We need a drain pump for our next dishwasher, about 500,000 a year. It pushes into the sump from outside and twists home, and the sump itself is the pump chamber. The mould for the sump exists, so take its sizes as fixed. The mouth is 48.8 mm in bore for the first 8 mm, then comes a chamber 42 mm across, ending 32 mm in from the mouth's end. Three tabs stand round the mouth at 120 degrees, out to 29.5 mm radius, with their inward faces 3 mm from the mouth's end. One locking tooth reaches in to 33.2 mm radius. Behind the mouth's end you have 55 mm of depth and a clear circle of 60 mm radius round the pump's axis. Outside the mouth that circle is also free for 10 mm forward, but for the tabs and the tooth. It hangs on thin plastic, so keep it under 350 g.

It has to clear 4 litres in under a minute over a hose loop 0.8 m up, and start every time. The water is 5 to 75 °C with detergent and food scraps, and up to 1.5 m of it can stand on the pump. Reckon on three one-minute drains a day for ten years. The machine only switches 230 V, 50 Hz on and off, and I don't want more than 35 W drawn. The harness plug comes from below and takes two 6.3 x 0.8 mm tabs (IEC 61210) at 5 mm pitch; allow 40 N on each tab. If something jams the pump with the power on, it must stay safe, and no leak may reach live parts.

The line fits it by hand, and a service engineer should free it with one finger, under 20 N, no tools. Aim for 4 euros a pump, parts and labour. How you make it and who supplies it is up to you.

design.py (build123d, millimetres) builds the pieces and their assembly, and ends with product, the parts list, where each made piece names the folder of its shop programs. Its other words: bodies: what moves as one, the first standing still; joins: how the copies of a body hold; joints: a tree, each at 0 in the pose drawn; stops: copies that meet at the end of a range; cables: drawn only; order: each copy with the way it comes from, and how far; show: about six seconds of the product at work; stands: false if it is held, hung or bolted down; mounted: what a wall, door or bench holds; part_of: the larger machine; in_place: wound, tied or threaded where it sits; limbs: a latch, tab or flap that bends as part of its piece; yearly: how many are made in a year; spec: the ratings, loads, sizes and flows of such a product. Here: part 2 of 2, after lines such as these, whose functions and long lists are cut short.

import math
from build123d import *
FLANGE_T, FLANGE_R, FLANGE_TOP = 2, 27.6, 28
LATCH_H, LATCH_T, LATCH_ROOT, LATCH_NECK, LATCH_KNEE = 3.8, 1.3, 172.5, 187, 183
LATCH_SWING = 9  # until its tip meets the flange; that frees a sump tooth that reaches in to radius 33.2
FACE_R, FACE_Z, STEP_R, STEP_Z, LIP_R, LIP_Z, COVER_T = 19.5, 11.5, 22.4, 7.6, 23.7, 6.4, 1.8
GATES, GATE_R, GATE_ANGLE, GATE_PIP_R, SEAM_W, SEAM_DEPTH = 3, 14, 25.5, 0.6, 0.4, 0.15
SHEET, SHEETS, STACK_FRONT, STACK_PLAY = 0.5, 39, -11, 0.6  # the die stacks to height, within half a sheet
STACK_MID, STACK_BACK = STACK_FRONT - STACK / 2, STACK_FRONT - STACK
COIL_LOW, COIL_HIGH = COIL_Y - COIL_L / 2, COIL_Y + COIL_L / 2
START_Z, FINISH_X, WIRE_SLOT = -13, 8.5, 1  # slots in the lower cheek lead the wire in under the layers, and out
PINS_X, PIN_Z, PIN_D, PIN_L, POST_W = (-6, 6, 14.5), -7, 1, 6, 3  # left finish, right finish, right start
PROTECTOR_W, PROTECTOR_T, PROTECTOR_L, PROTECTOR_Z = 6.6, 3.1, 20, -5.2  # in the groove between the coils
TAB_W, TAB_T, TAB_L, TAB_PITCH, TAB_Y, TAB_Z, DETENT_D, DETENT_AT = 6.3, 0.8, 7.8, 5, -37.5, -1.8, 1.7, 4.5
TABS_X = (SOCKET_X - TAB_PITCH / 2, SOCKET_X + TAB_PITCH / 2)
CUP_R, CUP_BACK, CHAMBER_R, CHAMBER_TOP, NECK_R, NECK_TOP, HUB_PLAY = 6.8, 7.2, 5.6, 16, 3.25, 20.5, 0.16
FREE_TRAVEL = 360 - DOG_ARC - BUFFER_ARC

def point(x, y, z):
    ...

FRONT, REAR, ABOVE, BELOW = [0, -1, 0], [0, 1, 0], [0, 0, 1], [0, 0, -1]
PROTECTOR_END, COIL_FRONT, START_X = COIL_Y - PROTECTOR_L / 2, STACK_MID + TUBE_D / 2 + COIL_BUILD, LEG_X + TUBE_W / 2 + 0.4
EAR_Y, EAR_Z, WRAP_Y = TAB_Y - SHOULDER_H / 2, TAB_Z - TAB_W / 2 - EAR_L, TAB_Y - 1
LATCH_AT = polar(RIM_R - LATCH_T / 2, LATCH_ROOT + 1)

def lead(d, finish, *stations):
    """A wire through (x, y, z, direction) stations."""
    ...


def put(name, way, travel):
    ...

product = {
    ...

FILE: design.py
    "joins": [
        ["Front cover-1", "Body-1", "snap"], ["Rear cover-1", "Body-1", "snap"],
        ["Hook cap-1", "Body-1", "weld"], ["Hook cap-2", "Body-1", "weld"], ["Window plate-1", "Body-1", "weld"],
        ["Shaft seal-1", "Front cover-1", "press"], ["Drive dog-1", "Shaft-1", "press"],  # the dog on a knurl
        ["Rotor moulding-1", "Shaft-1", "overmould"], ["Rotor moulding-1", "Magnet-1", "overmould"],
        ["Hub cap-1", "Impeller-1", "weld"],  # an ultrasonic shear joint
        *[[f"Lamination-{k}", f"Lamination-{k + 1}", "press"] for k in range(1, SHEETS)],
        *[[f"Stator pad-{k}", "Lamination-1", "glue"] for k in (1, 2, 3)],
        ["Coil-1", "Left bobbin-1", "linked"], ["Coil-2", "Right bobbin-1", "linked"],
        *[["Thermal protector-1", f"Coil-{k}", "glue"] for k in (1, 2)],  # bedded in heat-conducting silicone
        *[["Left bobbin-1", f"Terminal tab-{k}", "overmould"] for k in (1, 2)],
        ["Left bobbin-1", "Solder pin-1", "overmould"], *[["Right bobbin-1", f"Solder pin-{k}", "overmould"] for k in (2, 3)],
    ],
    "joints": [
        {"name": "motor", "type": "hinge", "on": "frame", "moves": "rotor", "at": point(0, 0, STACK_MID), "axis": FRONT},
        {"name": "start coupling", "type": "hinge", "on": "rotor", "moves": "impeller", "at": point(0, 0, NECK_TOP), "axis": FRONT, "range": [-FREE_TRAVEL / 2, FREE_TRAVEL / 2]},
    ],
    "stops": [{"joint": "start coupling", "at": s * FREE_TRAVEL / 2, "between": ["Buffer-1", "Drive dog-1"]} for s in (-1, 1)],
    "limbs": [{"name": "latch", "of": "Body-1", "box": [[-35, -15, -3], [-FLANGE_R - 0.05, LATCH_AT[1], LATCH_H + 1]], "at": point(*LATCH_AT, 0.5), "axis": FRONT, "range": [0, LATCH_SWING]}],
    # The circuit: left tab, left coil, link, right coil, protector, right tab. The switch and the fuse are the appliance's.
    # The link joins the two finishes, so that the coils' outer layers, which face each other, are at one voltage.
    # All ends are wrapped and soldered; the copper leads are the coils' own wire
    "cables": [
        lead(0.4, "copper", (-START_X, COIL_LOW, START_Z, (0, -1, 0)), (TABS_X[0], EAR_Y, START_Z + 2, (0, 0, 1)), (TABS_X[0], EAR_Y, EAR_Z, (0, 0, 1))),
        *[lead(0.4, "copper", (s * FINISH_X, COIL_LOW, COIL_FRONT - 0.3, (0, -1, 0)), (x + s * PIN_D / 2, WRAP_Y, PIN_Z, (-s, 0, 0))) for s, x in zip((-1, 1), PINS_X)],
        lead(0.6, "tin", (PINS_X[0] + PIN_D / 2, WRAP_Y - 1, PIN_Z, (1, 0, 0)), (PINS_X[1] - PIN_D / 2, WRAP_Y - 1, PIN_Z, (1, 0, 0))),
        lead(0.4, "copper", (START_X, COIL_LOW, START_Z, (0, -1, 0)), (START_X + 1.5, TAB_Y + 1, START_Z + 3, (0, 0, 1)), (PINS_X[2] + PIN_D / 2, WRAP_Y, PIN_Z, (-1, 0, 0))),
        lead(0.8, "black rubber", (1.5, PROTECTOR_END, PROTECTOR_Z + 0.8, (0, -1, 0)), (6, EAR_Y, PROTECTOR_Z + 0.8, (1, 0, 0)), (PINS_X[2] - PIN_D / 2, WRAP_Y - 1, PIN_Z, (1, 0, 0))),
        lead(0.8, "black rubber", (-1.5, PROTECTOR_END, PROTECTOR_Z + 0.8, (0, -1, 0)), (-6, EAR_Y, PROTECTOR_Z + 0.8, (-1, 0, 0)), (TABS_X[1] + TAB_T / 2, EAR_Y, EAR_Z + 0.8, (-1, 0, 0))),
    ],

    "order": [
        {"group": "core", "steps": [{"put": ["Lamination-1"]}, *[put(f"Lamination-{k + 1}", FRONT, 5) for k in range(1, SHEETS)]]},
        {"group": "left coil", "steps": [
            {"put": ["Left bobbin-1"]}, {"put": ["Terminal tab-1", "Terminal tab-2"], "from": BELOW, "travel": 10},  # they stand in its mould
            put("Solder pin-1", BELOW, 8), {"put": ["Coil-1"], "in_place": "wound"}]},
        {"group": "right coil", "steps": [{"put": ["Right bobbin-1"]}, {"put": ["Solder pin-2", "Solder pin-3"], "from": BELOW, "travel": 8}, {"put": ["Coil-2"], "in_place": "wound"}]},
        {"group": "stator", "steps": [
            {"put": ["@core"]}, put("@left coil", ABOVE, 60), put("@right coil", ABOVE, 60), put("Thermal protector-1", FRONT, 15),
            {"put": ["Stator pad-1", "Stator pad-2", "Stator pad-3"], "from": REAR, "travel": 10}]},
        {"group": "front bearing", "steps": [{"put": ["Bush-1"]}, put("Bush O-ring-1", FRONT, 8)]},
        {"group": "rear bearing", "steps": [{"put": ["Bush-2"]}, put("Bush O-ring-2", REAR, 8)]},
        {"group": "bearing carrier", "steps": [{"put": ["Front cover-1"]}, put("@front bearing", REAR, 15), {"put": ["Bearing grease-1"], "in_place": "poured"}, put("Shaft seal-1", FRONT, 10), put("Can O-ring-1", REAR, 18), put("Sump seal-1", REAR, 15)]},
        {"group": "cap", "steps": [{"put": ["Hub cap-1"]}, put("Hub O-ring-1", FRONT, 5)]},
        {"group": "impeller unit", "steps": [{"put": ["Impeller-1"]}, put("Buffer-1", REAR, 12), put("Drive dog-1", REAR, 12), put("@cap", REAR, 5)]},  # its grease isn't drawn
        {"group": "rotor unit", "steps": [
            {"put": ["Shaft-1"]}, put("Magnet-1", REAR, 40), put("Rotor moulding-1", REAR, 40),  # it is moulded round both, and the magnet is then magnetised
            put("Thrust washer-1", FRONT, 35), put("@bearing carrier", FRONT, 35), put("@impeller unit", FRONT, 22), put("Thrust washer-2", REAR, 12)]},  # the washers are greased, and cling
        {"put": ["Body-1"]}, {"put": ["Hook cap-1", "Hook cap-2", "Window plate-1"], "from": REAR, "travel": 15},
        {"put": ["Bearing grease-2"], "in_place": "poured"}, put("@rear bearing", FRONT, 55), put("@rotor unit", FRONT, 55), put("@stator", REAR, 55), put("Rear cover-1", REAR, 45),
    ],

    "show": [
        {"move": {"latch": LATCH_SWING}, "seconds": 0.5}, {"move": {"latch": 0}, "seconds": 0.3},
        {"move": {"motor": FREE_TRAVEL / 2, "start coupling": -FREE_TRAVEL / 2}, "seconds": 0.7},
        {"move": {"motor": FREE_TRAVEL / 2 + 1800}, "seconds": 4.5, "steady": True},
    ],
    "spec": {"volts": 230, "watts": 30, "rpm": 3000, "use": "wet", "celsius": [5, 75], "grams": 300,
             "loads": [{"joint": "motor", "newton_metres": 0.22},  # at a stall
                       {"on": "Front cover-1", "newtons": 28, "way": REAR, "at": point(0, GATE_R, FACE_Z)},  # 1.5 m of water
                       *[{"on": f"Terminal tab-{k}", "newtons": 40, "way": [0, 0, 1]} for k in (1, 2)]]},  # the plug
}
